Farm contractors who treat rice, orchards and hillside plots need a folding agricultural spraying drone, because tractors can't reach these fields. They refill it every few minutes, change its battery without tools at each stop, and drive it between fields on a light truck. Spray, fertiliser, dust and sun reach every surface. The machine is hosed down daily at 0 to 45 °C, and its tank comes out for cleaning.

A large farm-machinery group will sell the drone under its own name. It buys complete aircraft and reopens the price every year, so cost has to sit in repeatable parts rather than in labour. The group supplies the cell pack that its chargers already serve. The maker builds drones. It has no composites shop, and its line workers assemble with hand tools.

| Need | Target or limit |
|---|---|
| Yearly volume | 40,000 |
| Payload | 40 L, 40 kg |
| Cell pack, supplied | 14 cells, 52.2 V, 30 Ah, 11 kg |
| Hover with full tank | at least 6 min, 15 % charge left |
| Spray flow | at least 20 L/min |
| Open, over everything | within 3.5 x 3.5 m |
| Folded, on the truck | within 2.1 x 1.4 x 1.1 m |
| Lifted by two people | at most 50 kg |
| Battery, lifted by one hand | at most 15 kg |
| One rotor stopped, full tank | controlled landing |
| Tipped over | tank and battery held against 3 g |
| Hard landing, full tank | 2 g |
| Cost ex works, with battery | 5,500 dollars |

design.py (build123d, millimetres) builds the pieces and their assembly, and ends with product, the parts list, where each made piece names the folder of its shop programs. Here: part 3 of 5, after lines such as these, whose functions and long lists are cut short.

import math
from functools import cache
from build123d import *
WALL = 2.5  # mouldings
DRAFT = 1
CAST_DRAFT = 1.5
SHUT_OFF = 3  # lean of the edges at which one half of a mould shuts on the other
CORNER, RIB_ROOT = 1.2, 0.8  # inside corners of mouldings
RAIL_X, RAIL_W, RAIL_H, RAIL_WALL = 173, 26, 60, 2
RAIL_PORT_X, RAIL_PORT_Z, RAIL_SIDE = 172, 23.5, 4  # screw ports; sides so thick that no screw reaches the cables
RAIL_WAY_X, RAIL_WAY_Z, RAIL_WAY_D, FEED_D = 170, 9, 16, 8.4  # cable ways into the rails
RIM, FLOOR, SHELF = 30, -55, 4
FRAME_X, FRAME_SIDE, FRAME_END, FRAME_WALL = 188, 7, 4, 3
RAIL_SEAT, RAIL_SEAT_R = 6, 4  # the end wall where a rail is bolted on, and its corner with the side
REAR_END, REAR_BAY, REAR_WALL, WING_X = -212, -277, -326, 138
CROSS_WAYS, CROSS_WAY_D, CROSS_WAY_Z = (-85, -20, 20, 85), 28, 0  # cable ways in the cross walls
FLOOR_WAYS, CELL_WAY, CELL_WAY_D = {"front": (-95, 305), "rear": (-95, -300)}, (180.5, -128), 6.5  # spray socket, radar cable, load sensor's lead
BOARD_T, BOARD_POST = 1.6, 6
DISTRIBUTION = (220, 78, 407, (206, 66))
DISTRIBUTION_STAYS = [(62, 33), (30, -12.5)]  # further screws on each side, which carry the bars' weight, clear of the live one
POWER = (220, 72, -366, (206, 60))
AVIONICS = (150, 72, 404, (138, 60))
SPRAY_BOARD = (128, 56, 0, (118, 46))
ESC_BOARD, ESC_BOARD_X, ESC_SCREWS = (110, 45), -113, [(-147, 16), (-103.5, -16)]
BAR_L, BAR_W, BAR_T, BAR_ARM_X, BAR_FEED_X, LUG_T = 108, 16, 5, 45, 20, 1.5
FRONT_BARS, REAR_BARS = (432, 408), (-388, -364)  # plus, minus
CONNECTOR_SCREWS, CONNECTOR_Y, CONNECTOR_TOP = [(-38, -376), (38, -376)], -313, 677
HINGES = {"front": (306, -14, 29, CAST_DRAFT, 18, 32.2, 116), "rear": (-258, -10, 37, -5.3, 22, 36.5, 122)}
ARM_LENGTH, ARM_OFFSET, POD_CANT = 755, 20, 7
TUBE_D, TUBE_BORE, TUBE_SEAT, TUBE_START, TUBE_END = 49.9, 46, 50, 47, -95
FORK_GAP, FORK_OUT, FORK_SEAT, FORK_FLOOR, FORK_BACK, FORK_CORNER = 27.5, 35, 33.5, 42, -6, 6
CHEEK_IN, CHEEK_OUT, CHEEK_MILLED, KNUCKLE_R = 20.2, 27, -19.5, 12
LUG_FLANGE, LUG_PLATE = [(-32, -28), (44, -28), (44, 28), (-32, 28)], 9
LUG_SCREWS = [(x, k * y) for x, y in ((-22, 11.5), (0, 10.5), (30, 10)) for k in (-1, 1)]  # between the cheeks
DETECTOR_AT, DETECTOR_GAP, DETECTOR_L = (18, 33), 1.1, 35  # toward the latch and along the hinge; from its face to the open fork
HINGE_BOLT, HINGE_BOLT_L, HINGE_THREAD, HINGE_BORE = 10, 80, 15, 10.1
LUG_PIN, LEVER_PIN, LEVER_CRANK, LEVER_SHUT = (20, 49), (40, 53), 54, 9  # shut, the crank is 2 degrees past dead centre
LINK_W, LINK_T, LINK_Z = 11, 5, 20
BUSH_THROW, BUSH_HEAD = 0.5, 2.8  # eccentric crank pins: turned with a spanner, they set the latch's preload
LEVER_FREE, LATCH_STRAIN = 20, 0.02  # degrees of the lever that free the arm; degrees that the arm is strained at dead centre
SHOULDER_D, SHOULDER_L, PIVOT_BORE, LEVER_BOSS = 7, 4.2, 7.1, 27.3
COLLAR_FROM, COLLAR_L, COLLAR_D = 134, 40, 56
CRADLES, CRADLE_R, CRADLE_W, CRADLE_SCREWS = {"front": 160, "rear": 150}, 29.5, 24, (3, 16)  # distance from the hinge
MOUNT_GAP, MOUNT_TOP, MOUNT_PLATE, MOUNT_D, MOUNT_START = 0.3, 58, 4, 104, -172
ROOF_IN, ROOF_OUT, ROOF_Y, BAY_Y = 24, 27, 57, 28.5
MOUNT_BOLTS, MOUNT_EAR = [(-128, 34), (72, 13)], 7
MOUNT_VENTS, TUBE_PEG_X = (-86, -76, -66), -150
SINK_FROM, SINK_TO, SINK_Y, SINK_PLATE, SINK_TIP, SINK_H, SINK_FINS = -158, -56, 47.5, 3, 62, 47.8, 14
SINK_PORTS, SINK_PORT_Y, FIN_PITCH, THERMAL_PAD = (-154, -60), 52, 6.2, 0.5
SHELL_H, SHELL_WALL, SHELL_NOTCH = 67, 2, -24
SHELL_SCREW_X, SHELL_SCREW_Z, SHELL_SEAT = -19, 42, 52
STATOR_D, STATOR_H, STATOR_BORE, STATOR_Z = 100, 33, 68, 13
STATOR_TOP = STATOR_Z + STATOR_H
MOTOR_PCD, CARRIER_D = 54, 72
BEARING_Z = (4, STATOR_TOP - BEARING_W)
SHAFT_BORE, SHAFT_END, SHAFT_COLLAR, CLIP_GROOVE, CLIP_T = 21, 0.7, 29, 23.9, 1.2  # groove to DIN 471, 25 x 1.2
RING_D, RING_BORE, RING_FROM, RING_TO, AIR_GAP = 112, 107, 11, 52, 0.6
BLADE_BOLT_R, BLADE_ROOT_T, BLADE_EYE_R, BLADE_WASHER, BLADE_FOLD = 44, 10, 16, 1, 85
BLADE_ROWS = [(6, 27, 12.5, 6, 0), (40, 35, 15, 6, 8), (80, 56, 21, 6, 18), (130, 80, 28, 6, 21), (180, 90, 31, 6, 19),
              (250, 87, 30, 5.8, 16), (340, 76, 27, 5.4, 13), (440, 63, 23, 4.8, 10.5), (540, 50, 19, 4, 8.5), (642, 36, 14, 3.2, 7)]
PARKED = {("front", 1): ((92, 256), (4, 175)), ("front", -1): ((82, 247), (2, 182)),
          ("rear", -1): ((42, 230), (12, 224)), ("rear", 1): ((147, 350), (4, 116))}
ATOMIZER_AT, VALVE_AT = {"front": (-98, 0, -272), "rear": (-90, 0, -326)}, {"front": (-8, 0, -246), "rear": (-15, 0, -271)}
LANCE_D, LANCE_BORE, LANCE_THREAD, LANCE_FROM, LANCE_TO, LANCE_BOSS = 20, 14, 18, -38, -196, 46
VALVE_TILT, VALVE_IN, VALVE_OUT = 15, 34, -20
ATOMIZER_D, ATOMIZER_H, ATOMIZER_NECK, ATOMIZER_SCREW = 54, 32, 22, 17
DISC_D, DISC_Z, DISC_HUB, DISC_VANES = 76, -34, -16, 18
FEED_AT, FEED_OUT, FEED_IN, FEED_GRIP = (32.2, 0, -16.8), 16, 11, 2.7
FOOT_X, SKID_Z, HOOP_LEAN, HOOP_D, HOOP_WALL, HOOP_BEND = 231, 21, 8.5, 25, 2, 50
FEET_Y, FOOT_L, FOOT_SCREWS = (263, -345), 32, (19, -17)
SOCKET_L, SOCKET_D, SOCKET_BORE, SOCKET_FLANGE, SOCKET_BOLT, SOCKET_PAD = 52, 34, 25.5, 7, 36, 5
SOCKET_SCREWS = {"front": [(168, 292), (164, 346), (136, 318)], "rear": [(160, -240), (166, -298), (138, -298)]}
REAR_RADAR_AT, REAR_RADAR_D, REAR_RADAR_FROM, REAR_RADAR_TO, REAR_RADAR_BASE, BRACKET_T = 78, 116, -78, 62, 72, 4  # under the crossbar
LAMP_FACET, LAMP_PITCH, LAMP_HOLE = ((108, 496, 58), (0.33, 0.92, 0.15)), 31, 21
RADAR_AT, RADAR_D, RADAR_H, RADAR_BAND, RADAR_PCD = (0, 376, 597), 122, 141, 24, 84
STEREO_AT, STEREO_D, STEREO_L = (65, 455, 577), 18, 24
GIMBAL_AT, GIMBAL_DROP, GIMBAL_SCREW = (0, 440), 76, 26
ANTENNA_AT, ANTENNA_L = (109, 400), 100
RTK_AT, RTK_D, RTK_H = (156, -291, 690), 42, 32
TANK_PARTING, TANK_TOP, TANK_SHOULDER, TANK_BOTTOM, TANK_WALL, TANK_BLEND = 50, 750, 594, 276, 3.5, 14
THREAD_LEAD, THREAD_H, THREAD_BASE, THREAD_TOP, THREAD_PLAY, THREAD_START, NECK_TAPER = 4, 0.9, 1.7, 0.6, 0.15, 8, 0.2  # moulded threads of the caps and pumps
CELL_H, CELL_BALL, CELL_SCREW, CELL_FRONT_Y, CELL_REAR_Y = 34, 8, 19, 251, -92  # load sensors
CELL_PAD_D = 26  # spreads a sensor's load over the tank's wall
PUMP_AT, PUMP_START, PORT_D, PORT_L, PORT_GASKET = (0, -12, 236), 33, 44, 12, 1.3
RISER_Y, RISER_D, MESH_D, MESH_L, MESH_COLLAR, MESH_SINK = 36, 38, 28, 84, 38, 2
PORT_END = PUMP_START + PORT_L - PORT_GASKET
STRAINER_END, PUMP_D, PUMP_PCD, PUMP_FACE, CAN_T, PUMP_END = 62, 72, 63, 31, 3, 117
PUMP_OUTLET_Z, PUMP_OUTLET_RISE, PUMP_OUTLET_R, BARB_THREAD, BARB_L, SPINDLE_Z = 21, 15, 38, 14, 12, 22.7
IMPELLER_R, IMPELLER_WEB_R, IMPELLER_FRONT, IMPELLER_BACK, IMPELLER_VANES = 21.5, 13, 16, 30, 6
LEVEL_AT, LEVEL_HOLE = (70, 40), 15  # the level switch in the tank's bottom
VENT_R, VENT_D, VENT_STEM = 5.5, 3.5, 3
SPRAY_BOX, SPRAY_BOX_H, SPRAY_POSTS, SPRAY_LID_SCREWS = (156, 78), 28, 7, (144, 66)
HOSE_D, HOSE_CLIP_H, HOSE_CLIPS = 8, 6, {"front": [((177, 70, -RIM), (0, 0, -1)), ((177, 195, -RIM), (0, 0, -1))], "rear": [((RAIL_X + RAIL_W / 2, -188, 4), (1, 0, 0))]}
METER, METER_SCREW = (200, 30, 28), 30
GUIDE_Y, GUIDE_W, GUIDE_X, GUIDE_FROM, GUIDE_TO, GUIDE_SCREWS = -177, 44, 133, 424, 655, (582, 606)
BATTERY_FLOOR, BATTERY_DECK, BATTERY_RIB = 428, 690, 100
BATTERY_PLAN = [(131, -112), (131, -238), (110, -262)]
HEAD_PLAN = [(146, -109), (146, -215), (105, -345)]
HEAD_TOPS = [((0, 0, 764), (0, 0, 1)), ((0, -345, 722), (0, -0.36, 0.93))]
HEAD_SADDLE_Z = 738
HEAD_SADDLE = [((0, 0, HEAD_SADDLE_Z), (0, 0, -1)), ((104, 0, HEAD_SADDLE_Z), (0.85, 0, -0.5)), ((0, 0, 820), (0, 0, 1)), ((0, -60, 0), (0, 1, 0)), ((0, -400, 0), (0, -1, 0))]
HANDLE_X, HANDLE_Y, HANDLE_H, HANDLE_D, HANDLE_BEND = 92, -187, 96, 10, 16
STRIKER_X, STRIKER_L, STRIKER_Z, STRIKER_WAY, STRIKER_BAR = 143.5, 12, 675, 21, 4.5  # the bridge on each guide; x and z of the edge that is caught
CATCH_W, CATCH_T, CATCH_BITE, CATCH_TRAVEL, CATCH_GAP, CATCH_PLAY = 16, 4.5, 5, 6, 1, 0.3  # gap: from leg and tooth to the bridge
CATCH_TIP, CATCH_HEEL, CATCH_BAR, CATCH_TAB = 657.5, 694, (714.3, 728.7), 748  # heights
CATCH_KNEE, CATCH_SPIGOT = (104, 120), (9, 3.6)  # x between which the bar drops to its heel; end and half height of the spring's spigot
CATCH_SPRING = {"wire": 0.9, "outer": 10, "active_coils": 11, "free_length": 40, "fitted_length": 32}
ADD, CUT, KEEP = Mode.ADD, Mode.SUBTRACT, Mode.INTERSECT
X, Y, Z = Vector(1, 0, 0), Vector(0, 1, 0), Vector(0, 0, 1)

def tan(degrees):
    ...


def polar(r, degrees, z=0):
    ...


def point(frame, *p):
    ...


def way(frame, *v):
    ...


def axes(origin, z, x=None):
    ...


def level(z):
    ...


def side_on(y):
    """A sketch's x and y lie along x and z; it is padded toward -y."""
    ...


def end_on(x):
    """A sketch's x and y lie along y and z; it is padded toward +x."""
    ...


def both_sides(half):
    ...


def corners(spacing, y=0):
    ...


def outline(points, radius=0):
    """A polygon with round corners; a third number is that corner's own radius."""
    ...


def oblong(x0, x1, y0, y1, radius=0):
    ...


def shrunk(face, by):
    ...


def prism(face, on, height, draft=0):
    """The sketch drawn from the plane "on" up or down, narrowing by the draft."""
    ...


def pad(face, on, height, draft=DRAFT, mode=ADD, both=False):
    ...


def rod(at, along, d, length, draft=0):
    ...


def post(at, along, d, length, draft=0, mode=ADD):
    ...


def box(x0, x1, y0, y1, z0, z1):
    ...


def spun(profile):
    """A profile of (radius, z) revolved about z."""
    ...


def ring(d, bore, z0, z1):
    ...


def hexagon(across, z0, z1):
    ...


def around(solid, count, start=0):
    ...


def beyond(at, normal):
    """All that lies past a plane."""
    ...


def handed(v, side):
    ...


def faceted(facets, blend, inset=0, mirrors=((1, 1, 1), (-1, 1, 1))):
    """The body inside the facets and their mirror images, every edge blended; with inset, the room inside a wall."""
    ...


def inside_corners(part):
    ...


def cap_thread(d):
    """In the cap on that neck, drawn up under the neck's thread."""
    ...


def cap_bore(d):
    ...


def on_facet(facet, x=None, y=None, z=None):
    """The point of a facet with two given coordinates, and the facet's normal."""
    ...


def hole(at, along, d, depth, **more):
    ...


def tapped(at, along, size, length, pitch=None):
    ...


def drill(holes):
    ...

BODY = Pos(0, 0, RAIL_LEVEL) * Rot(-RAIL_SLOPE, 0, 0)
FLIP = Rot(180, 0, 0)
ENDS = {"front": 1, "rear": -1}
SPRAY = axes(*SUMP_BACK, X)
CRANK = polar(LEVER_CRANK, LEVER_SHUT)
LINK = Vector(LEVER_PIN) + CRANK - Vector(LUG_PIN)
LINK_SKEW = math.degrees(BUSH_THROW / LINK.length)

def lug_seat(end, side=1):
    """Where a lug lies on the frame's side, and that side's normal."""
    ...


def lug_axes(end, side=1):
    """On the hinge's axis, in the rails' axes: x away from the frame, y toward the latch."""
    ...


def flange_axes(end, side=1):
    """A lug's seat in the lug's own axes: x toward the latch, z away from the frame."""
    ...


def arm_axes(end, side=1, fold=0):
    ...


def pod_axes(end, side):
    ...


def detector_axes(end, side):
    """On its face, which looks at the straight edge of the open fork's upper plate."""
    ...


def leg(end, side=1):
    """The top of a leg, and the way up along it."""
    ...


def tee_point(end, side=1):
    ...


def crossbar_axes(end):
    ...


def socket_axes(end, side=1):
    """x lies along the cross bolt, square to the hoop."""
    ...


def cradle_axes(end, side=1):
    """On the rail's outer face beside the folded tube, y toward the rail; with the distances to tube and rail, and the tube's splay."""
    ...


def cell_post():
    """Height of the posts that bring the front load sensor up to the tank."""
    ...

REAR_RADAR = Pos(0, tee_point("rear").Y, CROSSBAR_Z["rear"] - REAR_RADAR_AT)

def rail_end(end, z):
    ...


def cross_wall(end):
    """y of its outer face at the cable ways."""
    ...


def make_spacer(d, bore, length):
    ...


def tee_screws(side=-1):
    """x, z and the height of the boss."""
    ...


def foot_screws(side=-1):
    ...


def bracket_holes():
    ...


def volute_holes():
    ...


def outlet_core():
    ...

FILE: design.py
def make_pump_volute(machined=True, holes=True):
    """z along the pump's shaft; its ribbed collar screws onto the manifold."""
    r, face = cap_bore(PORT_D), PUMP_FACE
    with BuildPart() as volute:
        add(spun([(r + 0.09, 0), (r + 2.5, 0), (r + 2.8, PORT_L), (27, PORT_L + 1), (27.4, face - 4), (PUMP_D / 2 - 0.1, face - 4), (PUMP_D / 2, face),
                  (28.4, face), (28.3, face - 1.5), (25.7, face - 1.5), (25.6, face), (24.3, face), (24, PORT_L + 3), (0, PORT_L + 3), (0, PORT_L), (r - 0.13, PORT_L)]))
        add(around(prism(oblong(r + 1.5, r + 3.85, -1.2, 1.2), level(PORT_L + 1), -PORT_L - 1, DRAFT), 12, 15))
        add(level(PORT_END - PUMP_START) * cap_thread(PORT_D))
        boss = prism(outline(both_sides([(7.1, face), (6.9, PUMP_OUTLET_Z - 7, 6.8)])), end_on(25), PUMP_OUTLET_R - 25)
        add(boss - beyond((PUMP_OUTLET_R, 0, face), (1, 0, -tan(0.6))) - rod(Z * face, -Z, 60, 2))
        add([outlet_core(), prism(oblong(29.4, PUMP_OUTLET_R - 2, -5.4, 5.4, 1), level(face), -4.2, 2)], mode=CUT)
        post(Z * SPINDLE_Z, -Z, 4.2, SPINDLE_Z - PORT_L - 1, -DRAFT)  # on three spokes in the inlet; shuts the spindle in
        if holes:
            inlet = ring(19, 6, PORT_L, PORT_L + 3) - around(box(0, 12, -1, 1, 0, face), 3)
            add([*inlet.solids(), *around(rod((PUMP_PCD / 2, 0, face - 4), Z, 3.4, 4, -DRAFT), 3, 60)], mode=CUT)
        if machined:
            drill(volute_holes())
    return volute.part


def make_pump_can(holes=True):
    """The closed cup between the motor's magnets and the impeller's"""
    face = PUMP_FACE
    with BuildPart() as can:
        add(spun([(12.3, face), (PUMP_D / 2, face), (PUMP_D / 2 - 0.1, face + CAN_T), (13.9, face + CAN_T), (13.6, 52), (4.1, 52), (4, 58), (0, 58),
                  (0, 56), (1.98, 56), (1.98, 50), (12, 50)]))
        if holes:
            add(around(rod((PUMP_PCD / 2, 0, face), Z, 3.4, CAN_T), 3, 60), mode=CUT)
    return can.part


def impeller_holes():
    return [hole(Z * 25, Z, 4.2, 26)]


def make_impeller(machined=True):
    """Open between its vanes, so that the pressure is the same before and behind it."""
    web, back = IMPELLER_WEB_R, IMPELLER_BACK
    with BuildPart() as impeller:
        add(spun([(0, 25), (4.9, 25), (5, back - WALL), (web - 0.1, back - WALL), (web, back), (6.1, back), (6, 35), (4.95, 35), (4.8, 49.7), (0, 49.7)]))
        add(around(prism(oblong(8, IMPELLER_R, -1.5, 1.5), level(back), IMPELLER_FRONT - back, DRAFT), IMPELLER_VANES))
        add([rod(Z * 25, Z, 3.6, 11, DRAFT), rod(Z * 50, -Z, 3.6, 11, DRAFT)], mode=CUT)
        if machined:
            drill(impeller_holes())
    return impeller.part


def make_pump_guard(holes=True):
    """Shields the end of a pump's motor when the tank is lifted out and set down."""
    face = outline([(-44, 46), (44, 46), (34, -14), (12, -42), (-12, -42), (-34, -14)], 7)
    with BuildPart() as guard:
        pad(face, level(0), 7)
        pad(shrunk(face, WALL + 0.2), level(7), WALL - 7, mode=CUT)
        if holes:
            add([rod((0, k * 18, 0), Z, 4.5, WALL) for k in (1, -1)], mode=CUT)
    return guard.part


def spray_box_ways():
    """Notches in the box's ends for the leads."""
    return [prism(oblong(k * (SPRAY_BOX[0] / 2 - 6), k * (SPRAY_BOX[0] / 2 + 6), -8, 8), level(SPRAY_BOX_H), -12, 3) for k in (1, -1)]


def make_spray_box():
    (w, h), top = SPRAY_BOX, SPRAY_BOX_H
    face = oblong(-w / 2, w / 2, -h / 2, h / 2, 6)
    with BuildPart() as case:
        pad(face, level(top), -top)
        pad(shrunk(face, WALL), level(top), WALL - top, mode=CUT)
        for spacing, height, d, pilot in ((SPRAY_LID_SCREWS, top, 7.4, 2.3), (SPRAY_BOARD[3], SPRAY_POSTS, 6, 2)):
            for x, y in corners(spacing):
                post((x, y, height), -Z, d, height - 1, -0.6)
                post((x, y, height), -Z, pilot, min(height - 1, 8), 0.6, CUT)
        add([rod((x, y, 0), Z, 4.6, top - 10.5, DRAFT) for x, y in corners(SPRAY_LID_SCREWS)], mode=CUT)
        add(spray_box_ways(), mode=CUT)
    return case.part


def make_spray_lid(holes=True):
    w, h = SPRAY_BOX
    with BuildPart() as lid:
        pad(oblong(-w / 2, w / 2, -h / 2, h / 2, 6), level(0), WALL, 5)
        if holes:
            add([rod((x, y, 0), Z, 3.4, WALL) for x, y in corners(SPRAY_LID_SCREWS) + [(METER_SCREW, 0), (-METER_SCREW, 0)]], mode=CUT)
    return lid.part


# ---------------------------------------------------------------- battery
def striker_front():
    """The room before a guide's bridge, into which the catch comes down."""
    half = STRIKER_WAY / 2 + 3.5
    return prism(oblong(-half, half, GUIDE_TO + 0.5, STRIKER_Z + 60), end_on(0), STRIKER_X - GUIDE_X, SHUT_OFF)


def make_battery_guide(holes=True):
    """x from the face that guides the battery out to the rail. A peg lies on the rail, a ledge carries the battery, and a bridge on top takes its catch."""
    deep, half = RAIL_X - RAIL_W / 2 - GUIDE_X, GUIDE_W / 2
    rows = 8
    pitch = (GUIDE_TO - GUIDE_FROM - 3) / rows
    peg = on_facet((point(BODY, 0, 0, RIM + 4), way(BODY, Z)), x=0, y=GUIDE_Y)[0].Z
    with BuildPart() as guide:
        pad(oblong(-half, half, GUIDE_FROM, GUIDE_TO, 3), end_on(0), deep, 0.6)
        add([prism(oblong(k * 0.8, k * (half - 2.3), GUIDE_FROM + 2.3 + pitch * row, GUIDE_FROM + 0.7 + pitch * (row + 1), 1.6), end_on(deep), 3 - deep, 0.6)
             for k in (1, -1) for row in range(rows)], mode=CUT)
        fillet(inside_corners(guide), RIB_ROOT)
        pad(oblong(3 - half, half - 3, GUIDE_FROM, BATTERY_FLOOR + 0.05), end_on(0), -20, 0.5)
        fillet(inside_corners(guide).sort_by(Axis.Z)[-1], CORNER)
        lip, wide = STRIKER_X - GUIDE_X, striker_front().bounding_box().max.Y
        pad(oblong(-wide, wide, GUIDE_TO - 2, STRIKER_Z + STRIKER_BAR + lip * tan(SHUT_OFF)), end_on(0), lip + STRIKER_L, SHUT_OFF)
        add(striker_front(), mode=CUT)
        pad(oblong(-STRIKER_WAY / 2, STRIKER_WAY / 2, GUIDE_TO + 0.5 + lip * tan(SHUT_OFF), STRIKER_Z, CORNER), end_on(lip), STRIKER_L, -0.6, CUT)
        post((3, 0, peg), X, 8.4, deep + 9, 0.5)
        post((0, 0, peg), X, 4.5, deep + 9, 0.5, CUT)
        for z in GUIDE_SCREWS:
            post((3, 0, z), X, 13.5, deep - 3, 0.6)
            post((0, 0, z), X, 9.5, deep - 4, 0.6, CUT)
            if holes:
                post((deep - 4, 0, z), X, 4.5, 4, mode=CUT)
    return guide.part

def make_battery_case(holes=True):
    face = outline(both_sides(BATTERY_PLAN), 10)
    with BuildPart() as case:
        pad(face, level(BATTERY_DECK), BATTERY_FLOOR - BATTERY_DECK, 0.6)
        fillet(case.edges().group_by(Axis.Z)[0], CORNER + WALL)
        pad(outline(both_sides(HEAD_PLAN), 10), level(BATTERY_DECK), -WALL, 3)
        for side, k in corners((2, 2)):  # ribs that straddle each guide
            edge = GUIDE_Y + k * GUIDE_W / 2
            rib = prism(oblong(side * (GUIDE_X - 6), side * (GUIDE_X + 4.5), edge, edge + k * 3.3), level(BATTERY_DECK), -BATTERY_RIB, 0.6)
            add(rib.fillet(0.4, rib.edges().group_by(Axis.Z)[0].filter_by(Axis.X)))
        pad(shrunk(face, WALL), level(BATTERY_DECK), BATTERY_FLOOR + 3 - BATTERY_DECK, 0.6, CUT)
        fillet(inside_corners(case), CORNER)
        wall, notch = BATTERY_PLAN[0][0], CATCH_W / 2 + CATCH_PLAY
        for side in (1, -1):  # each catch slides on a rib of the rim, and reaches down through a notch in the deck
            pad(oblong(side * (wall - WALL), side * wall, GUIDE_Y - notch - 4, GUIDE_Y + notch + 4), level(BATTERY_DECK), CATCH_HEEL - BATTERY_DECK, 0.6)
            pad(oblong(side * wall, side * (wall + 20), GUIDE_Y - notch, GUIDE_Y + notch), level(BATTERY_DECK), -2 * WALL, -0.6, CUT)
        if holes:
            pad(oblong(-51, 51, CONNECTOR_Y - 11, CONNECTOR_Y + 11, 3), level(BATTERY_DECK), -WALL, mode=CUT)
    return case.part


def head_body(inset=0):
    rim = both_sides(HEAD_PLAN)
    sides = [((*a, BATTERY_DECK), tuple(Vector(a[1] - b[1], b[0] - a[0]).normalized() + Z * 0.1)) for a, b in zip(rim, rim[1:] + rim[:1])]
    return faceted(sides + HEAD_TOPS + [((0, 0, BATTERY_DECK - 30), (0, 0, -1))], 10, inset, [(1, 1, 1)]) - faceted(HEAD_SADDLE, 8, -inset)


def make_battery_head(holes=True):
    with BuildPart() as head:
        add(head_body())
        add([head_body(3), beyond(Z * BATTERY_DECK, -Z)], mode=CUT)
        fillet(inside_corners(head), CORNER)
        for side in (1, -1):  # ribs that keep the catches down
            rib = prism(oblong(side * (GUIDE_X - 18), side * STRIKER_X, GUIDE_Y - 0.8, GUIDE_Y + 0.8), level(CATCH_BAR[1] + CATCH_PLAY), 40, -0.5)
            add(rib & head_body(1.5))
        if holes:
            tab, half = CATCH_SPRING["fitted_length"] / 2, CATCH_W / 2 + CATCH_PLAY
            for side in (1, -1):  # the ends of these slots stop the catches
                pad(oblong(side * (tab - CATCH_TRAVEL), side * (tab + CATCH_T), GUIDE_Y - half, GUIDE_Y + half, CATCH_PLAY), level(HEAD_SADDLE_Z), -3, 0, CUT)
            add([rod((x, y, HEAD_SADDLE_Z), -Z, d, 3) for x, y, d in ((HANDLE_X, HANDLE_Y, 5.5), (-HANDLE_X, HANDLE_Y, 5.5), (0, -270, 19))], mode=CUT)
    return head.part


def make_battery_catch():
    """One of a pair that a spring pushes apart. The tooth snaps under a guide's bridge; pinching the two tabs under the handle draws both teeth in"""
    seat, (low, high), half = CATCH_SPRING["fitted_length"] / 2, CATCH_BAR, CATCH_W / 2
    leg, tooth, roof, mid = STRIKER_X - CATCH_GAP, STRIKER_Z - CATCH_GAP, HEAD_SADDLE_Z - 3 - CATCH_PLAY, sum(CATCH_BAR) / 2
    knee, heel = CATCH_KNEE
    beam = [(seat, low), (knee, low, 4), (heel, CATCH_HEEL, 2), (leg - CATCH_T, CATCH_HEEL, RIB_ROOT)]
    hook = [(leg - CATCH_T, CATCH_TIP, 1), (leg - 2, CATCH_TIP, 1), (STRIKER_X + CATCH_BITE, tooth - 1), (STRIKER_X + CATCH_BITE, tooth), (leg, tooth, RIB_ROOT)]
    back = [(leg, BATTERY_DECK), (leg - 4, high, 2), (seat + 14, high, 2), (seat + 10, roof, 2)]
    tab = [(seat + CATCH_T, roof), (seat + CATCH_T, CATCH_TAB, 1.5), (seat, CATCH_TAB, 1.5), (seat, roof)]
    cover = [(seat - CATCH_TRAVEL - 1, roof), (seat - CATCH_TRAVEL - 1, roof - WALL), (seat, roof - WALL, RIB_ROOT)]  # shuts the slot from below
    web = [(seat + 3, low + WALL), (knee + 1, low + WALL), (heel + 1, CATCH_HEEL + 3), (leg - 3.5, CATCH_HEEL + 3), (leg - 6.5, high - WALL),
           (seat + 12.5, high - WALL), (seat + 8.5, roof - WALL), (seat + 3, roof - WALL)]
    pockets = outline(web, 1.5), outline([(leg - 2, tooth - 11), (leg + 2.2, tooth - 3), (leg - 2, tooth - 3)], CORNER)
    with BuildPart() as catch:
        pad(outline(beam + hook + back + tab + cover), side_on(0), half, 0.6, both=True)
        for face in pockets:
            for k in (1, -1):
                pocket = prism(face, side_on(k * half), k * (half - WALL / 2), DRAFT)
                add(pocket.fillet(RIB_ROOT, pocket.faces().sort_by(Axis.Y)[0 if k > 0 else -1].edges()), mode=CUT)
        end, r = CATCH_SPIGOT
        pad(outline([(end, mid - r, 2), (seat + 1, mid - r), (seat + 1, mid + r), (end, mid + r, 2)]), side_on(0), WALL / 2, both=True)
    return catch.part


def make_catch_spring():
    return make_spacer(CATCH_SPRING["outer"], CATCH_SPRING["outer"] - 2 * CATCH_SPRING["wire"], CATCH_SPRING["fitted_length"])


def handle_holes():
    return [tapped((k * HANDLE_X, 0, 0), Z, 5, 13) for k in (1, -1)]


def make_battery_handle():
    with BuildPart() as handle:
        with BuildLine(Plane.XZ) as path:
            FilletPolyline((-HANDLE_X, 0), (-HANDLE_X, HANDLE_H), (HANDLE_X, HANDLE_H), (HANDLE_X, 0), radius=HANDLE_BEND)
        with BuildSketch(Plane((-HANDLE_X, 0, 0))):
            Circle(HANDLE_D / 2)
        sweep()
        drill(handle_holes())
    return handle.part


# ---------------------------------------------------------------- boards and bars
def bar_holes():
    """x and diameter: two arms, the feed between the frames, and the battery connector's post."""
    return [(-BAR_ARM_X, 5), (0, 5.5), (BAR_FEED_X, 5), (BAR_ARM_X, 5)]


def make_bus_bar():
    with BuildPart() as bar:
        with BuildSketch():
            RectangleRounded(BAR_L, BAR_W, 4)
            for x, d in bar_holes():
                with Locations((x, 0)):
                    Circle(d / 2, mode=CUT)
        extrude(amount=BAR_T)
    return bar.part


def bar_reliefs(board, bars):
    """Holes in a board under the bars' screws and posts: x, y, diameter."""
    return [(turn * x, y - board[2], 13 if x == 0 else 6.5) for y, turn in zip(bars, (1, -1)) for x, _ in bar_holes()]


def bare_board(size, holes):
    with BuildPart() as board:
        with BuildSketch():
            RectangleRounded(size[0], size[1], 2)
            for x, y, d in holes:
                with Locations((x, y)):
                    Circle(d / 2, mode=CUT)
        extrude(amount=BOARD_T)
    return board.part


def board_posts(board, y=0):
    stays = both_sides(DISTRIBUTION_STAYS) if board == DISTRIBUTION else []
    return corners(board[3], y) + [(x, y + ahead) for x, ahead in stays]


def board_screws(board):
    return [(x, y, 3.2) for x, y in board_posts(board)]


def controller_screws():
    return [(x - ESC_BOARD_X, z, 3.2) for x, z in ESC_SCREWS]


def make_distribution_board():
    return bare_board(DISTRIBUTION, board_screws(DISTRIBUTION) + bar_reliefs(DISTRIBUTION, FRONT_BARS))


def make_power_board():
    return bare_board(POWER, board_screws(POWER) + bar_reliefs(POWER, REAR_BARS))


def make_avionics_board():
    return bare_board(AVIONICS, board_screws(AVIONICS))


def make_spray_board():
    return bare_board(SPRAY_BOARD, board_screws(SPRAY_BOARD))


def make_controller_board():
    return bare_board(ESC_BOARD, controller_screws())


# ---------------------------------------------------------------- bought parts
HEADS = {"ISO4762": {3: (5.5, 3), 4: (7, 4), 5: (8.5, 5), 6: (10, 6)}, "ISO7380": {3: (5.7, 1.65), 4: (7.6, 2.2), 5: (9.5, 2.75), 6: (10.5, 3.3), 8: (14, 4.4)},
         "TAPPING": {2.5: (4.8, 1.9), 2.9: (5.5, 2.4), 3.5: (6.6, 2.9)}}


def unit(*solids, less=()):
    with BuildPart() as part:
        add(list(solids))
        if less:
            add(list(less), mode=CUT)
    return part.part


def make_screw(standard, d, length):
    head, high = HEADS[standard][d]
    crown = [(head / 2, high * 0.9), (head * 0.45, high)] if standard == "ISO4762" else [(head / 2, high * 0.3), (head * 0.3, high)]
    tip = [(0.3, -length), (d / 2, 0.8 * d - length)] if standard == "TAPPING" else [(d * 0.4, -length), (d / 2, 0.5 - length)]
    return unit(spun([(0, -length), *tip, (d / 2, 0), (head / 2, 0), *crown, (0, high)]), less=[hexagon(head * 0.4, high * 0.35, high + 1)])


def make_lock_nut(d, across, high, total):
    return unit(hexagon(across, 0, high), rod(Z * high, Z, across * 0.93, total - high, 15), less=[rod((0, 0, 0), Z, d, total)])


def make_thin_nut(d, across, high):
    return unit(hexagon(across, 0, high), less=[rod((0, 0, 0), Z, d, high)])


def make_hinge_bolt():
    return unit(hexagon(16, 0, 5), rod((0, 0, 0), -Z, HINGE_BOLT, HINGE_BOLT_L), less=[hexagon(5, 2, 6)])


def make_eccentric_bush():
    """About its bore; its journal lies toward +x."""
    return unit(Pos(X * BUSH_THROW) * hexagon(11, SHOULDER_L, SHOULDER_L + BUSH_HEAD), rod(X * BUSH_THROW, Z, SHOULDER_D, SHOULDER_L), less=[rod((0, 0, 0), Z, 5.1, 10)])


def make_shoulder_screw():
    return unit(rod((0, 0, 0), Z, 11, 2.5), rod((0, 0, 0), -Z, SHOULDER_D, SHOULDER_L), rod((0, 0, 0), -Z, 5, SHOULDER_L + LINK_T), less=[hexagon(3, 0.5, 3)])


def make_washer(d, bore, thick):
    return unit(ring(d, bore, 0, thick))


def make_arm_tube():
    """In the pod's axes; two holes take the mount's pegs."""
    return unit(end_on(0) * ring(TUBE_D, TUBE_BORE, TUBE_START - ARM_LENGTH, TUBE_END), less=[rod((TUBE_PEG_X, 0, -30), Z, 6.1, 60)])


def make_stator():
    coils = around(box(38, 48.5, -2.9, 2.9, STATOR_Z - 5, STATOR_TOP + 4), 36)
    return unit(ring(STATOR_D, STATOR_BORE + 0.04, STATOR_Z, STATOR_TOP), *coils)


def make_magnet_ring():
    return unit(ring(RING_D, RING_BORE, RING_FROM, RING_TO), ring(RING_BORE + 1, STATOR_D + 2 * AIR_GAP, STATOR_Z, STATOR_TOP))


def make_circlip():
    return unit(ring(30.5, CLIP_GROOVE, 0, CLIP_T), less=[box(0, 20, -1.5, 1.5, -1, 2)])


def make_thermal_pad():
    x0, x1 = SINK_FROM - ESC_BOARD_X, ESC_BOARD[0] / 2
    return unit(box(x0, x1, -22, 22, -THERMAL_PAD, 0), less=[rod((x, y, -1), Z, 3.4, 2) for x, y, _ in controller_screws()])


def make_detector():
    return unit(rod((0, 0, 0), -Z, 8, DETECTOR_L))


def make_valve():
    body = spun([(3, VALVE_OUT), (4, VALVE_OUT), (4, -13), (7, -12), (7, -5), (10, -5), (10, 0), (7, 0), (7, 2.8), (11, 2.8), (11, 26), (4, 27), (4, VALVE_IN), (3, VALVE_IN)])
    return unit(body, rod((-5, 0, 16), -X, 19, 36), less=[box(-41, -36.4, -3, 3, 13.7, 18.3)])


def make_atomizer_motor():
    r, neck, top = ATOMIZER_D / 2, ATOMIZER_NECK / 2, ATOMIZER_H
    case = spun([(4.6, 0), (r, 0), (r, top, 3), (neck, top), (neck, top + 2.8), (14.5, top + 2.8), (14.5, top + 5.5), (0, top + 5.5), (0, 26), (4.6, 26)])
    return unit(case, less=[box(-2.9, 2.9, -5, 5, top + 0.4, top + 6)] + [rod((0, k * ATOMIZER_SCREW, 0), Z, 3, 8) for k in (1, -1)])


def make_atomizer_shaft():
    shaft = spun([(0, 25.9), (4.5, 25.9), (4.5, DISC_HUB), (3, DISC_HUB), (3, DISC_Z + 0.5), (2.5, DISC_Z + 0.5), (2.5, DISC_Z - 8), (0, DISC_Z - 8)])
    return unit(shaft, less=[box(2.5, 5, -5, 5, DISC_Z, DISC_HUB)])


def make_feed_tube():
    return unit(spun([(2.2, -FEED_IN), (3, -FEED_IN), (3, 0), (5.5, 0), (5.5, 6), (3.6, 6), (3.2, FEED_OUT), (2.2, FEED_OUT)]))


def make_hose_barb():
    return unit(hexagon(10, 0, 3), spun([(0, -BARB_THREAD), (4, -BARB_THREAD), (4, 1), (3.3, 1), (3.3, 6.5), (3.8, 6.5), (3.2, BARB_L), (0, BARB_L)]),
                less=[rod(Z * BARB_L, -Z, 5.4, BARB_L + BARB_THREAD)])


def make_front_radar_base():
    holes = around(rod(X * RADAR_PCD / 2, Z, 4, 9), 3, 90)
    return unit(rod((0, 0, 0), Z, RADAR_D, RADAR_BAND), less=holes)


def make_front_radar_dome():
    return unit(spun([(0, RADAR_BAND), (RADAR_D / 2, RADAR_BAND), (RADAR_D / 2 - 5, RADAR_H, 8), (0, RADAR_H)]))


def make_rear_radar_base():
    r, base, start = REAR_RADAR_D / 2, REAR_RADAR_BASE / 2, REAR_RADAR_FROM
    body = spun([(0, start - 62), (7, start - 62), (7, start - 46), (13, start - 46), (13, start - 34), (base, start - 34, 3), (base, start), (r + 1, start), (r + 1, start + 10), (0, start + 10)])
    return unit(end_on(0) * body, less=[rod((start, k * 46, 0), X, 4, 8) for k in (1, -1)])


def make_rear_radar_dome():
    r, end = REAR_RADAR_D / 2, REAR_RADAR_TO
    return unit(end_on(0) * spun([(0, REAR_RADAR_FROM + 10), (r, REAR_RADAR_FROM + 10), (r - 1.5, end, 6), (7, end), (7, end + 12), (0, end + 12)]))


def make_stereo_camera():
    return unit(spun([(0, -2), (4, -2), (6.5, 0), (STEREO_D / 2 - 0.05, 0), (STEREO_D / 2 - 0.05, -STEREO_L), (0, -STEREO_L)]))


def make_twin_lamp():
    bezel = prism(oblong(-LAMP_PITCH / 2 - 13, LAMP_PITCH / 2 + 13, -13, 13, 12.5), level(0), 2)
    barrels = [rod((k * LAMP_PITCH / 2, 0, 0), -Z, 16, 7) for k in (1, -1)]
    return unit(bezel, *barrels, less=[rod((k * LAMP_PITCH / 2, 0, 0.5), Z, 19, 2) for k in (1, -1)])


def make_lamp_glass():
    return unit(spun([(0, 0.5), (9.5, 0.5), (9.5, 2), (6, 3.2), (0, 3.6)]))


def make_gimbal_base():
    """Neck, the bar with the lower stereo pair, and the yoke with the tilt motor."""
    drop = GIMBAL_DROP
    solids = [prism(oblong(-34, 34, -14, 14, 6), level(0), -34), prism(oblong(-70, 70, -4, 36, 10), level(-32), -14),
              box(-33, -21, 4, 26, -drop, -45), box(21, 25, 6, 24, -drop, -45), rod((-35, 15, -drop), X, 32, 14), rod((21, 15, -drop), X, 18, 4)]
    return unit(*solids, less=[rod((k * GIMBAL_SCREW, 0, 0), -Z, 4, 10) for k in (1, -1)] + [rod((-30, 15, -drop), X, 8.1, 54)])


def make_gimbal_camera():
    return unit(rod(X * -20.8, X, 36, 41.6), rod(X * -29.9, X, 8, 53.8), rod((0, 0, 0), Y, 28, 24), less=[rod(Y * 24, -Y, 22, 3, 45)])


def make_link_antenna():
    return unit(spun([(0, 9), (4, 9), (4, 0), (8, 0), (7, -16), (5, -20), (4.5, -ANTENNA_L, 3), (0, -ANTENNA_L)]))


def make_positioning_antenna():
    return unit(spun([(0, -7), (6, -7), (6, 0), (RTK_D / 2, 0), (RTK_D / 2 - 1.5, RTK_H, 4), (0, RTK_H)]))


def make_load_sensor():
    ball = Pos(0, 0, CELL_H - CELL_BALL) * Solid.make_sphere(CELL_BALL - 2)
    return unit(box(-25, 25, -7, 7, 0, 4), box(-13, 13, -9, 9, 0, CELL_H - CELL_BALL - 1), ball, less=[rod((k * CELL_SCREW, 0, 0), Z, 4.5, 4) for k in (1, -1)])


def make_load_pad():
    """About the middle of the ball on which it swivels."""
    return unit(rod(Z * CELL_BALL, -Z, CELL_PAD_D, 5), less=[Solid.make_sphere(CELL_BALL - 2)])


def make_floor_fitting(bore):
    """A cable gland, or with no bore the panel socket."""
    hollow = rod(Z * 9, -Z, bore, 23) if bore else ring(12, 8.2, -14, -5)
    return unit(rod((0, 0, 0), Z, 12, 9), hexagon(17, -4, 0), rod(Z * -4, -Z, 15, 10), less=[hollow])


def make_grommet():
    """Grips a feed cable where it enters the rail; z from the rail's end into the tub."""
    r, wall = RAIL_WAY_D / 2 + 0.1, RAIL_SEAT + 0.7
    return unit(spun([(FEED_D / 2, 0), (r - 0.6, 0), (r, 0.8), (r, wall), (r + 0.6, wall), (r + 0.6, wall + 1.3), (FEED_D / 2, wall + 1.3)]))


def make_edge_grommet(d, bore, wall):
    """Lines a hole; z from the wall's face into it."""
    r = d / 2
    return unit(spun([(bore / 2 + 0.5, -0.8), (r + 1.2, -0.8), (r + 1.2, 0), (r, 0), (r, wall), (r + 0.5, wall), (bore / 2 + 0.5, wall + 1.2), (bore / 2, wall), (bore / 2, 0)]))


def make_hose_clip():
    jaws = level(HOSE_CLIP_H) * end_on(0) * ring(HOSE_D + 3, HOSE_D, -5, 5)
    return unit(box(-9, 9, -6, 6, 0, 1.5), jaws, less=[box(-6, 6, -0.6, 0.6, HOSE_CLIP_H, 15)])


def make_level_switch():
    return unit(spun([(0, 12), (5.4, 7), (5.4, 6), (5, 6), (5, -2), (9, -2), (9, -10), (0, -10)]))


def make_level_seal():
    r, bore = LEVEL_HOLE / 2 + 0.2, 4.8
    return unit(spun([(bore, -2), (10, -2), (10, 0), (r, 0), (r, TANK_WALL + 0.1), (r + 0.5, TANK_WALL + 0.1), (r - 0.6, 6), (bore, 6)]))


def make_vent_valve():
    r = VENT_STEM / 2
    return unit(spun([(0, -1.2), (8.5, -0.5), (8.5, 0), (r, 0), (r, 3), (r + 0.6, 3), (r - 0.5, 5.5), (0, 5.5)]))


def make_strainer():
    """Its collar lies sunk in the barrel's mouth; the cap closes that end."""
    r, collar, top = MESH_D / 2, MESH_COLLAR / 2 - 0.2, PORT_GASKET - 0.1
    return unit(spun([(r - 0.5, -MESH_L), (r, -MESH_L), (r, -MESH_SINK), (collar, -MESH_SINK), (collar, 0), (r + 1, 0), (r + 1, top), (r - 0.5, top)]))


def make_pump_motor():
    start = PUMP_FACE + CAN_T
    case = spun([(21, start), (PUMP_D / 2, start), (PUMP_D / 2, start + 14), (31, start + 16), (31, 74), (33, 76), (33, PUMP_END, 3), (0, PUMP_END), (0, 100), (4.05, 100), (4.05, 66), (21, 66)])
    return unit(case, less=around(rod((PUMP_PCD / 2, 0, start), Z, 3, 11), 3, 60) + around(rod((0, 18, PUMP_END), -Z, 4, 10), 4, -PUMP_OUTLET_RISE)[::2]
                + around(rod((0, 18, PUMP_END), -Z, 4, 10), 4, PUMP_OUTLET_RISE)[::2])


def make_pump_rotor():
    return unit(spun([(14.6, 35), (20, 35), (20, 65.8), (4, 65.8), (4, 99.9), (0, 99.9), (0, 60), (14.6, 60)]))


def make_pump_spindle():
    return unit(spun([(0, SPINDLE_Z), (3.5, SPINDLE_Z), (3.5, SPINDLE_Z + 2), (2, SPINDLE_Z + 2), (2, 56), (0, 56)]))


def make_o_ring(bore, cord):
    return unit(Solid.make_torus((bore + cord) / 2, cord / 2))


def meter_ports(side):
    """A channel's inlet, and its outlets to the rear and the front arm: tip and way out."""
    w, h, t = METER
    return [(Vector(side * (PUMP_START + PUMP_OUTLET_Z), -h / 2 - 10, t / 2), -Y), (Vector(side * (w / 2 + 10), -6, t - 7), X * side), (Vector(side * (w / 2 + 10), 6, 7), X * side)]


def make_flowmeter():
    w, h, t = METER
    barbs = [rod(tip, -out, 7, 11) for side in (1, -1) for tip, out in meter_ports(side)]
    return unit(prism(oblong(-w / 2, w / 2, -h / 2, h / 2, 3), level(0), t), *barbs, less=[rod((k * METER_SCREW, 0, 0), Z, 3, 8) for k in (1, -1)])


def make_battery_connector():
    """In the rails' axes: a base on the rear shelf, upright blades, and two posts down to the bars."""
    upright = BODY.inverse() * Pos(0, CONNECTOR_Y, CONNECTOR_TOP)
    blades = [upright * box(x - 0.6, x + 0.6, -5, 5, 0, 12) for x in range(-42, 43, 7)]
    block = upright * prism(oblong(-50, 50, -10, 10, 3), level(0), -30) - beyond(Z * RIM, -Z)
    foot = RIM - SHELF - BOARD_POST - BOARD_T
    posts = [rod((0, y, foot), Z, 12, RIM - foot) for y in REAR_BARS]
    holes = [rod((x, y, RIM), Z, 4.5, 6) for x, y in CONNECTOR_SCREWS] + [rod((0, y, foot), Z, 5, 12) for y in REAR_BARS]
    return unit(box(-48, 48, REAR_BARS[0] - 10, REAR_WALL, RIM, RIM + 6), block, *blades, *posts, less=holes)


def make_cell_pack():
    """Fourteen pouch cells with their management board, switch and socket"""
    cells = prism(shrunk(outline(both_sides(BATTERY_PLAN), 10), 5.4), level(BATTERY_FLOOR + 3), BATTERY_DECK - BATTERY_FLOOR)
    cells = cells.fillet(CORNER, cells.edges().group_by(Axis.Z)[0])
    socket = prism(oblong(-50, 50, CONNECTOR_Y - 10, CONNECTOR_Y + 10, 3), level(CONNECTOR_TOP), 20)
    return unit(cells, box(-75, 75, CONNECTOR_Y - 12, -130, BATTERY_DECK + 1, BATTERY_DECK + 24), socket, rod((0, -270, BATTERY_DECK + 20), Z, 18, HEAD_SADDLE_Z - BATTERY_DECK - 18.5),
                less=[box(x - 0.6, x + 0.6, CONNECTOR_Y - 5.2, CONNECTOR_Y + 5.2, CONNECTOR_TOP, CONNECTOR_TOP + 13) for x in range(-42, 43, 7)])


# ---------------------------------------------------------------- where each copy stands, and how it gets there
PLACES, BODIES, SCREWS, SPREAD, STOWED, SPINS = {}, {"frame": []}, {}, {}, {}, {}
JOINS, JOINTS, LOOPS, STOPS, SPRINGS, DRIVES, CLIPS = [], [], [], [], [], [], {}
SCREW_NAMES = {"ISO4762": "Cap screw M", "ISO7380": "Button screw M", "TAPPING": "Tapping screw "}
CAP, BUTTON, TAPPING = SCREW_NAMES
SIDES = {1: "right", -1: "left"}
ARMS = [(end, side) for end in ENDS for side in SIDES]


class Bench:
    """The steps that build one assembly, in their order."""

    def __init__(self, name, body="frame"):
        self.name, self.body, self.steps = name, body, []

    def copy(self, piece, at, body=None):
        PLACES.setdefault(piece, []).append(at)
        name = f"{piece}-{len(PLACES[piece])}"
        BODIES.setdefault(body or self.body, []).append(name)
        return name

    def put(self, copies, come, travel):
        self.steps.append({"put": copies, "from": come.normalized(), "travel": travel} if any("put" in step for step in self.steps) else {"put": copies})

    def fit(self, piece, at, come=Z, travel=40, body=None, **joins):
        """One copy; come is the way it comes from, in its own axes."""
        name = self.copy(piece, at, body)
        self.put([name], way(at, come), travel)
        JOINS.extend([name, other, how] for how, other in joins.items())
        return name

    def screws(self, standard, d, length, places, body=None, reach=1):
        piece = f"{SCREW_NAMES[standard]}{d}x{length}"
        SCREWS[piece] = (standard, d, length)
        names = [self.copy(piece, at, body) for at in places]
        self.put(names, way(places[0], Z), length + reach)
        return names

    def screwed_on(self, at):
        """What was put last turns on along its moulded thread."""
        self.steps[-1].update(lead=THREAD_LEAD, at=at.position)

    def brought(self, move):
        """What was put last has a further straight move, outside the first."""
        step = self.steps[-1]
        step["path"] = [step.pop("from") * step.pop("travel"), move]

    def take(self, group, come, travel):
        self.steps.append({"group": group.name, "steps": group.steps})
        self.put(["@" + group.name], come, travel)


def hinge(name, on, moves, at, sense=1, **more):
    JOINTS.append({"name": name, "type": "hinge", "on": on, "moves": moves, "at": at.position, "axis": way(at, Z * sense), **more})


def slide(name, on, moves, at, along, travel, **more):
    JOINTS.append({"name": name, "type": "slide", "on": on, "moves": moves, "at": Vector(at), "axis": along, "range": [0, travel], **more})


def drive(joint, by, rated, peak, rpm):
    DRIVES.append({"joint": joint, "by": by, "rated": rated, "peak": peak, "speed": rpm * 6})


def arm_name(end, side):
    return f"{end} {SIDES[side]}"


def hung_board(board):
    """Under a shelf, its parts downward."""
    return BODY * Pos(0, board[2], RIM - SHELF - BOARD_POST) * Rot(0, 180, 0)


def bar_axes(board, bars):
    return [hung_board(board) * Pos(0, y - board[2], BOARD_T) * Rot(0, 0, turn) for y, turn in zip(bars, (0, 180))]


def motor_axes(end, side, lower):
    return pod_axes(end, side) * (FLIP if lower else Pos()) * level(MOUNT_TOP)


def atomizer_axes(end, side):
    return pod_axes(end, side) * Pos(ATOMIZER_AT[end]) * level(-ATOMIZER_H)


def pump_axes(side):
    return axes(Vector(PUMP_AT) + X * side * PUMP_START, X * side, (0, -1, tan(PUMP_OUTLET_RISE)))


CONTROLLER = Pos(ESC_BOARD_X, 0, 0) * side_on(SINK_Y - THERMAL_PAD)
AVIONICS_AT = BODY * Pos(0, AVIONICS[2], RIM + BOARD_POST)
METER_AT = SPRAY * level(SPRAY_BOX_H + WALL)


def build_frame(shop):
    def rail_screws(end):
        ahead = ENDS[end]
        shop.screws(CAP, 6, 20, [BODY * axes((side * RAIL_PORT_X, rail_end(end, z - 5) + ahead * RAIL_SEAT, z), Y * ahead) for side in SIDES for z in (RAIL_PORT_Z, -RAIL_PORT_Z)], reach=25)

    shop.fit("Front frame", BODY)
    for side in SIDES.values():
        shop.fit(f"Side rail {side}", BODY, -Y)
    rail_screws("front")
    shop.fit("Rear frame", BODY, -Y)
    rail_screws("rear")
    for end, side in ARMS:
        shop.fit("Grommet", grommet_axes(end, side), Z, 10, press=f"{end.title()} frame-1")
    for end, ahead in ENDS.items():
        for x in CROSS_WAYS:
            shop.fit("Wall grommet", BODY * axes((x, cross_wall(end), CROSS_WAY_Z), (0, -ahead, tan(CAST_DRAFT))), -Z, 8, snap=f"{end.title()} frame-1")
    for side, name in SIDES.items():
        shop.fit("Rail grommet", BODY * axes(handed((*CELL_WAY, RIM), side), -Z), -Z, 8, snap=f"Side rail {name}-1")
    for end, side in ARMS:
        lug = BODY * lug_axes(end, side)
        shop.fit("Front hinge lug" if end == "front" else f"Rear hinge lug {SIDES[side]}", lug, X)
        shop.screws(BUTTON, 6, 16, [lug * flange_axes(end, side) * Pos(*p, LUG_PLATE) for p in LUG_SCREWS])
        shop.brought(way(lug, X) * 50)
        for at in (lug, lug * FLIP) * (end == "front"):
            shop.fit("Lug bush", at * level(CHEEK_IN), Z, 20, glue=f"Front hinge lug-{1 + (side < 0)}")
        detector, (seat, normal) = detector_axes(end, side), lug_seat(end, side)
        shop.fit("Arm detector", BODY * detector, -Z, 32)
        shop.fit("Detector nut", BODY * axes(detector.position - normal * ((detector.position - seat).dot(normal) + FRAME_SIDE), -normal, Y), Z, 12)
        frame, _, to_rail, _ = cradle_axes(end, side)
        shop.fit(f"{end.title()} arm cradle", frame, X)
        shop.screws(BUTTON, 4, 8, [frame * axes((4, to_rail + y, 0), X) for y in CRADLE_SCREWS])
        seats = [BODY * axes(handed(at, side), handed(normal, side), Y * ENDS[end]) for at, normal in HOSE_CLIPS[end]]
        CLIPS[end, side] = [(shop.fit("Hose clip", at, glue=f"Side rail {SIDES[side]}-1"), at) for at in seats]
    for side in SIDES:
        guide = Pos(side * GUIDE_X, GUIDE_Y, 0) * Rot(0, 0, 90 - 90 * side)
        shop.fit("Battery guide", guide, -X)
        shop.screws(BUTTON, 4, 8, [guide * axes((RAIL_X - RAIL_W / 2 - GUIDE_X - 4, 0, z), -X) for z in GUIDE_SCREWS], reach=60)
    for end, piece in zip(ENDS, ("Spray socket", "Cable gland")):
        shop.fit(piece, BODY * Pos(*FLOOR_WAYS[end], FLOOR), -Z, 15)
    for cell in load_sensor_axes():
        ball = point(cell, Z * (CELL_H - CELL_BALL))
        shop.put([shop.copy("Load sensor", cell), shop.copy("Load pad", axes(ball, (0, math.copysign(tan(CAST_DRAFT), TANK_PARTING - ball.Y), 1)))], way(cell, Z), 40)
        shop.screws(CAP, 4, 12, [cell * Pos(k * CELL_SCREW, 0, 4) for k in (1, -1)])


def grommet_axes(end, side):
    return BODY * axes((side * RAIL_WAY_X, rail_end(end, -RAIL_WAY_Z), -RAIL_WAY_Z), Y * ENDS[end])


def load_sensor_axes():
    return [BODY * Pos(0, CELL_FRONT_Y, RIM + cell_post())] + [BODY * Pos(side * RAIL_PORT_X, CELL_REAR_Y, RIM) * Rot(0, 0, 90) for side in SIDES]


def build_landing_gear(shop):
    gear = Bench("landing gear")
    gear.put([gear.copy("Rear radar base", REAR_RADAR), gear.copy("Rear radar dome", REAR_RADAR)], Z, 0)
    left, right = REAR_RADAR * Pos(REAR_RADAR_FROM, 0, 0) * Rot(0, 0, 180), REAR_RADAR * Pos(REAR_RADAR_TO, 0, 0)
    bracket = gear.fit("Radar bracket", left, X, 70)
    gear.screws(BUTTON, 4, 10, [left * axes((BRACKET_T, k * 46, 0), X) for k in (1, -1)])
    bar = gear.fit("Rear crossbar", crossbar_axes("rear"), -X, 290)
    JOINS.append([bracket, bar, "clamp"])
    gear.fit("Radar stay", right, X, 140, clamp=bar)
    for at in (left, right):
        gear.screws(TAPPING, 2.9, 16, [at * axes(bracket_holes()[0]["at"], -Y)])
    hoops = {}
    for side in SIDES:
        hoops[side] = gear.fit("Landing hoop", axes((side * FOOT_X, 0, SKID_Z), (1, 0, side * tan(HOOP_LEAN)), Y), Z * side)
    gear.fit("Front crossbar", crossbar_axes("front"), Y)
    for end, side in ARMS:
        tee, foot = axes(tee_point(end, side), leg(end, side)[1], X * -side), axes((side * FOOT_X, FEET_Y[end == "rear"], SKID_Z), Y * -side, Z)
        for piece, at, screws in (("Tee clamp", tee, tee_screws()), ("Foot", foot, foot_screws())):
            gear.fit(f"{piece} base", at, Y, clamp=hoops[side])
            gear.fit(f"{piece} cap", at, -Y, clamp=hoops[side])
            for height in sorted({s[2] for s in screws}):
                gear.screws(TAPPING, 3.5, 16 if height < 10 else 38, [at * axes((x, -h, z), -Y) for x, z, h in screws if h == height])
        socket, across = socket_axes(end, side), X * side
        gear.fit(f"{end.title()} leg socket {SIDES[side]}", socket, Z, SOCKET_L + 5)
        gear.screws(BUTTON, 5, 40, [socket * axes(across * 15 - Z * SOCKET_BOLT, across)])
        gear.fit("Lock nut M5", socket * axes(across * -15 - Z * SOCKET_BOLT, -across), Z, 12)
    shop.take(gear, way(BODY, -Z), 40)
    shop.screws(CAP, 5, 12, [BODY * Pos(x, y, FLOOR + SOCKET_PAD) for end in ENDS for x, y in both_sides(SOCKET_SCREWS[end])])

def build_electronics(shop):
    shop.fit("Battery connector", BODY)
    shop.screws(BUTTON, 4, 10, [BODY * Pos(x, y, RIM + 6) for x, y in CONNECTOR_SCREWS])
    for piece, size, bars in (("Distribution board", DISTRIBUTION, FRONT_BARS), ("Power board", POWER, REAR_BARS)):
        module = Bench(piece.lower())
        board = module.fit(piece, hung_board(size))
        for at in bar_axes(size, bars):
            module.fit("Bus bar", at, solder=board)
        shop.take(module, way(BODY, -Z), 90)
        shop.screws(BUTTON, 3, 8, [hung_board(size) * Pos(x, y, BOARD_T) for x, y in board_posts(size)], reach=80)
        shop.screws(BUTTON, 5, 8, [at * Pos(x, 0, BAR_T + LUG_T) for at in bar_axes(size, bars) for x, _ in bar_holes() if x])
    shop.screws(CAP, 5, 12, [at * level(BAR_T) for at in bar_axes(POWER, REAR_BARS)])
    shop.fit("Avionics board", AVIONICS_AT)
    shop.screws(BUTTON, 3, 8, [AVIONICS_AT * Pos(x, y, BOARD_T) for x, y in corners(AVIONICS[3])])


def rotor_name(end, side, lower):
    return f"{arm_name(end, side)} {'lower' if lower else 'upper'} rotor"


def parked(end, side, lower):
    back = motor_axes(end, side, lower).inverse()
    tips = [math.degrees(math.atan2(v.Y, v.X)) for v in (way(back, polar(1, a)) for a in PARKED[end, side][lower])]
    lag = ((tips[0] - tips[1]) % 360 - 180) / 2
    return round(tips[0] - lag), round(lag * (1 + BLADE_BOLT_R / BLADE_ROWS[-1][0]))


def build_motor(end, side, lower):
    """A motor on its half of the mount."""
    name, arm, at = rotor_name(end, side, lower), arm_name(end, side) + " arm", motor_axes(end, side, lower)
    bell, motor = Bench(name + " bell", name), Bench(name + " motor", arm)
    hub = bell.fit("Rotor bell", at * Rot(0, 0, parked(end, side, lower)[0]))
    shaft = bell.fit("Rotor shaft", at, Z, 70, press=hub)
    magnets = bell.fit("Magnet ring", at, -Z, 60, glue=hub)
    carrier = motor.fit("Stator carrier", at)
    stator = motor.fit("Stator", at, Z, 45, glue=carrier)
    for z, come in zip(BEARING_Z, (-Z, Z)):
        outer, inner = motor.copy("Bearing outer ring", at * level(z)), motor.copy("Bearing inner ring", at * level(z), name)
        motor.put([outer, inner], way(at, come), 15)
        JOINS.extend([[outer, carrier, "press"], [inner, shaft, "press"]])
    motor.take(bell, way(at, Z), 55)
    motor.fit("Circlip", at * level(BEARING_Z[0] - CLIP_T), -Z, 8, name, snap=shaft)
    motor.fit("Motor mount", at * level(-MOUNT_TOP), -Z)
    motor.screws(CAP, 5, 12, [at * axes(polar(MOTOR_PCD / 2, 45 + 90 * k, -MOUNT_PLATE), -Z) for k in range(4)])
    hinge(name, arm, name, at)
    drive(name, [stator, magnets], 12, 15, 2500)
    return motor


def build_arm(shop, end, side):
    name, root, pod = arm_name(end, side), arm_axes(end, side), pod_axes(end, side)
    body, lever_body, link_body = name + " arm", name + " lever", name + " links"
    arm = build_motor(end, side, True)
    arm.fit("Lance shaft", pod, -Z, 100)
    arm.fit("Lance nut", pod * level(-LANCE_BOSS), Z, 50)
    tube = arm.fit("Arm tube", pod, clamp=f"Motor mount-{len(PLACES['Motor mount'])}")
    for k, at in enumerate((pod * FLIP, pod)):
        controller = Bench(f"{name} controller {k + 1}", body)
        sink = controller.fit("Heat sink", at)
        controller.fit("Thermal pad", at * CONTROLLER)
        controller.fit("Controller board", at * CONTROLLER)
        controller.screws(BUTTON, 3, 6, [at * CONTROLLER * Pos(x, y, BOARD_T) for x, y, _ in controller_screws()])
        controller.fit("Lamp lens", at, Y, glue=sink)
        arm.take(controller, way(pod, Z), 60)
    arm.take(build_motor(end, side, False), way(pod, Z), 40)
    JOINS.append([f"Motor mount-{len(PLACES['Motor mount'])}", tube, "clamp"])
    for at in (pod, pod * FLIP):
        arm.screws(CAP, 5, 14, [at * Pos(x, y, MOUNT_EAR) for x, y in MOUNT_BOLTS], reach=30)
        arm.screws(BUTTON, 3, 8, [at * Pos(x, k * SINK_PORT_Y, ROOF_OUT) for x in SINK_PORTS for k in (1, -1)])
    for at in (pod, pod * FLIP):
        arm.fit("Pod shell", at, Y, 75)
        arm.screws(BUTTON, 3, 8, [at * axes((SHELL_SCREW_X, SHELL_SEAT + SHELL_WALL, k * SHELL_SCREW_Z), Y) for k in (1, -1)])
    collar = arm.fit("Arm collar", root * Pos(0, ARM_OFFSET, 0) * end_on(COLLAR_FROM), -Z, 135, glue=tube)
    fork = arm.fit("Arm root", root, -X, 65, glue=tube)

    upright = root if side * ENDS[end] > 0 else root * FLIP
    plates = [shop.fit("Friction plate", at * level(CHEEK_OUT)) for at in (upright, upright * FLIP)]
    shop.fit("Hinge spacer", upright * level(-CHEEK_IN), X, 30)
    links = root * axes(LUG_PIN, Z, LINK) * Rot(0, 0, LINK_SKEW)
    for at in (links, links * FLIP):
        shop.fit("Latch link", at * level(LINK_Z - LINK_T), X, body=link_body)
        shop.fit("Shoulder screw", at * level(LINK_Z + SHOULDER_L), Z, 14, link_body)
    shop.take(arm, way(root, X), 130)
    shop.fit("Hinge bolt", upright * level(FORK_SEAT), Z, HINGE_BOLT_L + 2, body)
    shop.fit("Lock nut M10", upright * FLIP * level(FORK_SEAT), Z, 16, body)
    pivot, handle = root * Pos(*LEVER_PIN), Bench(lever_body, lever_body)
    lever = handle.fit("Latch lever", pivot)
    grip = handle.fit("Latch grip", pivot, X, 25, glue=lever)
    shop.take(handle, way(root, Y), 40)
    for flip, turn in ((Pos(), -90), (FLIP, 90)):
        shop.fit("Shoulder screw", pivot * flip * level(LEVER_BOSS + SHOULDER_L), Z, 14, lever_body)
        eye = links * flip * Pos(LINK.length, 0, LINK_Z) * Rot(0, 0, turn)
        shop.fit("Eccentric bush", eye, Z, 14, link_body)
        shop.screws(BUTTON, 5, 12, [eye * level(SHOULDER_L + BUSH_HEAD)], link_body)

    # Lug, root, lever and links are a four-bar: the lever swings out as the arm folds, and locks past dead centre when it is open.
    # The friction plates and the cradle act on the arm, and hold and stop the lever only through the links
    hinge(name + " fold", "frame", body, root, -1, range=[-LATCH_STRAIN, HINGES[end][6]], holds_by=[plates[0], fork])
    hinge(name + " latch", body, lever_body, pivot, range=[0, latch_swing(end)], holds_by=[plates[0], fork])
    hinge(name + " link", "frame", link_body, links)
    LOOPS.append({"between": [link_body, lever_body], "at": point(pivot, CRANK), "axis": way(root, Z)})
    STOPS.append({"joint": name + " latch", "at": 0, "between": [grip, collar]})
    for joint, angle in ((" fold", HINGES[end][6]), (" latch", latch_swing(end))):
        STOPS.append({"joint": name + joint, "at": angle, "between": [collar, f"{end.title()} arm cradle-{1 + (side < 0)}"]})


def latch_swing(end):
    """How far the lever has turned on the root when the arm is folded."""
    reach = Vector(LUG_PIN).rotate(Axis.Z, HINGES[end][6]) - Vector(LEVER_PIN)
    corner = math.acos((reach.length ** 2 + LEVER_CRANK ** 2 - LINK.length ** 2) / (2 * reach.length * LEVER_CRANK))
    return round(math.degrees(math.atan2(reach.Y, reach.X) - corner) % 360 - LEVER_SHUT - 0.01, 2)
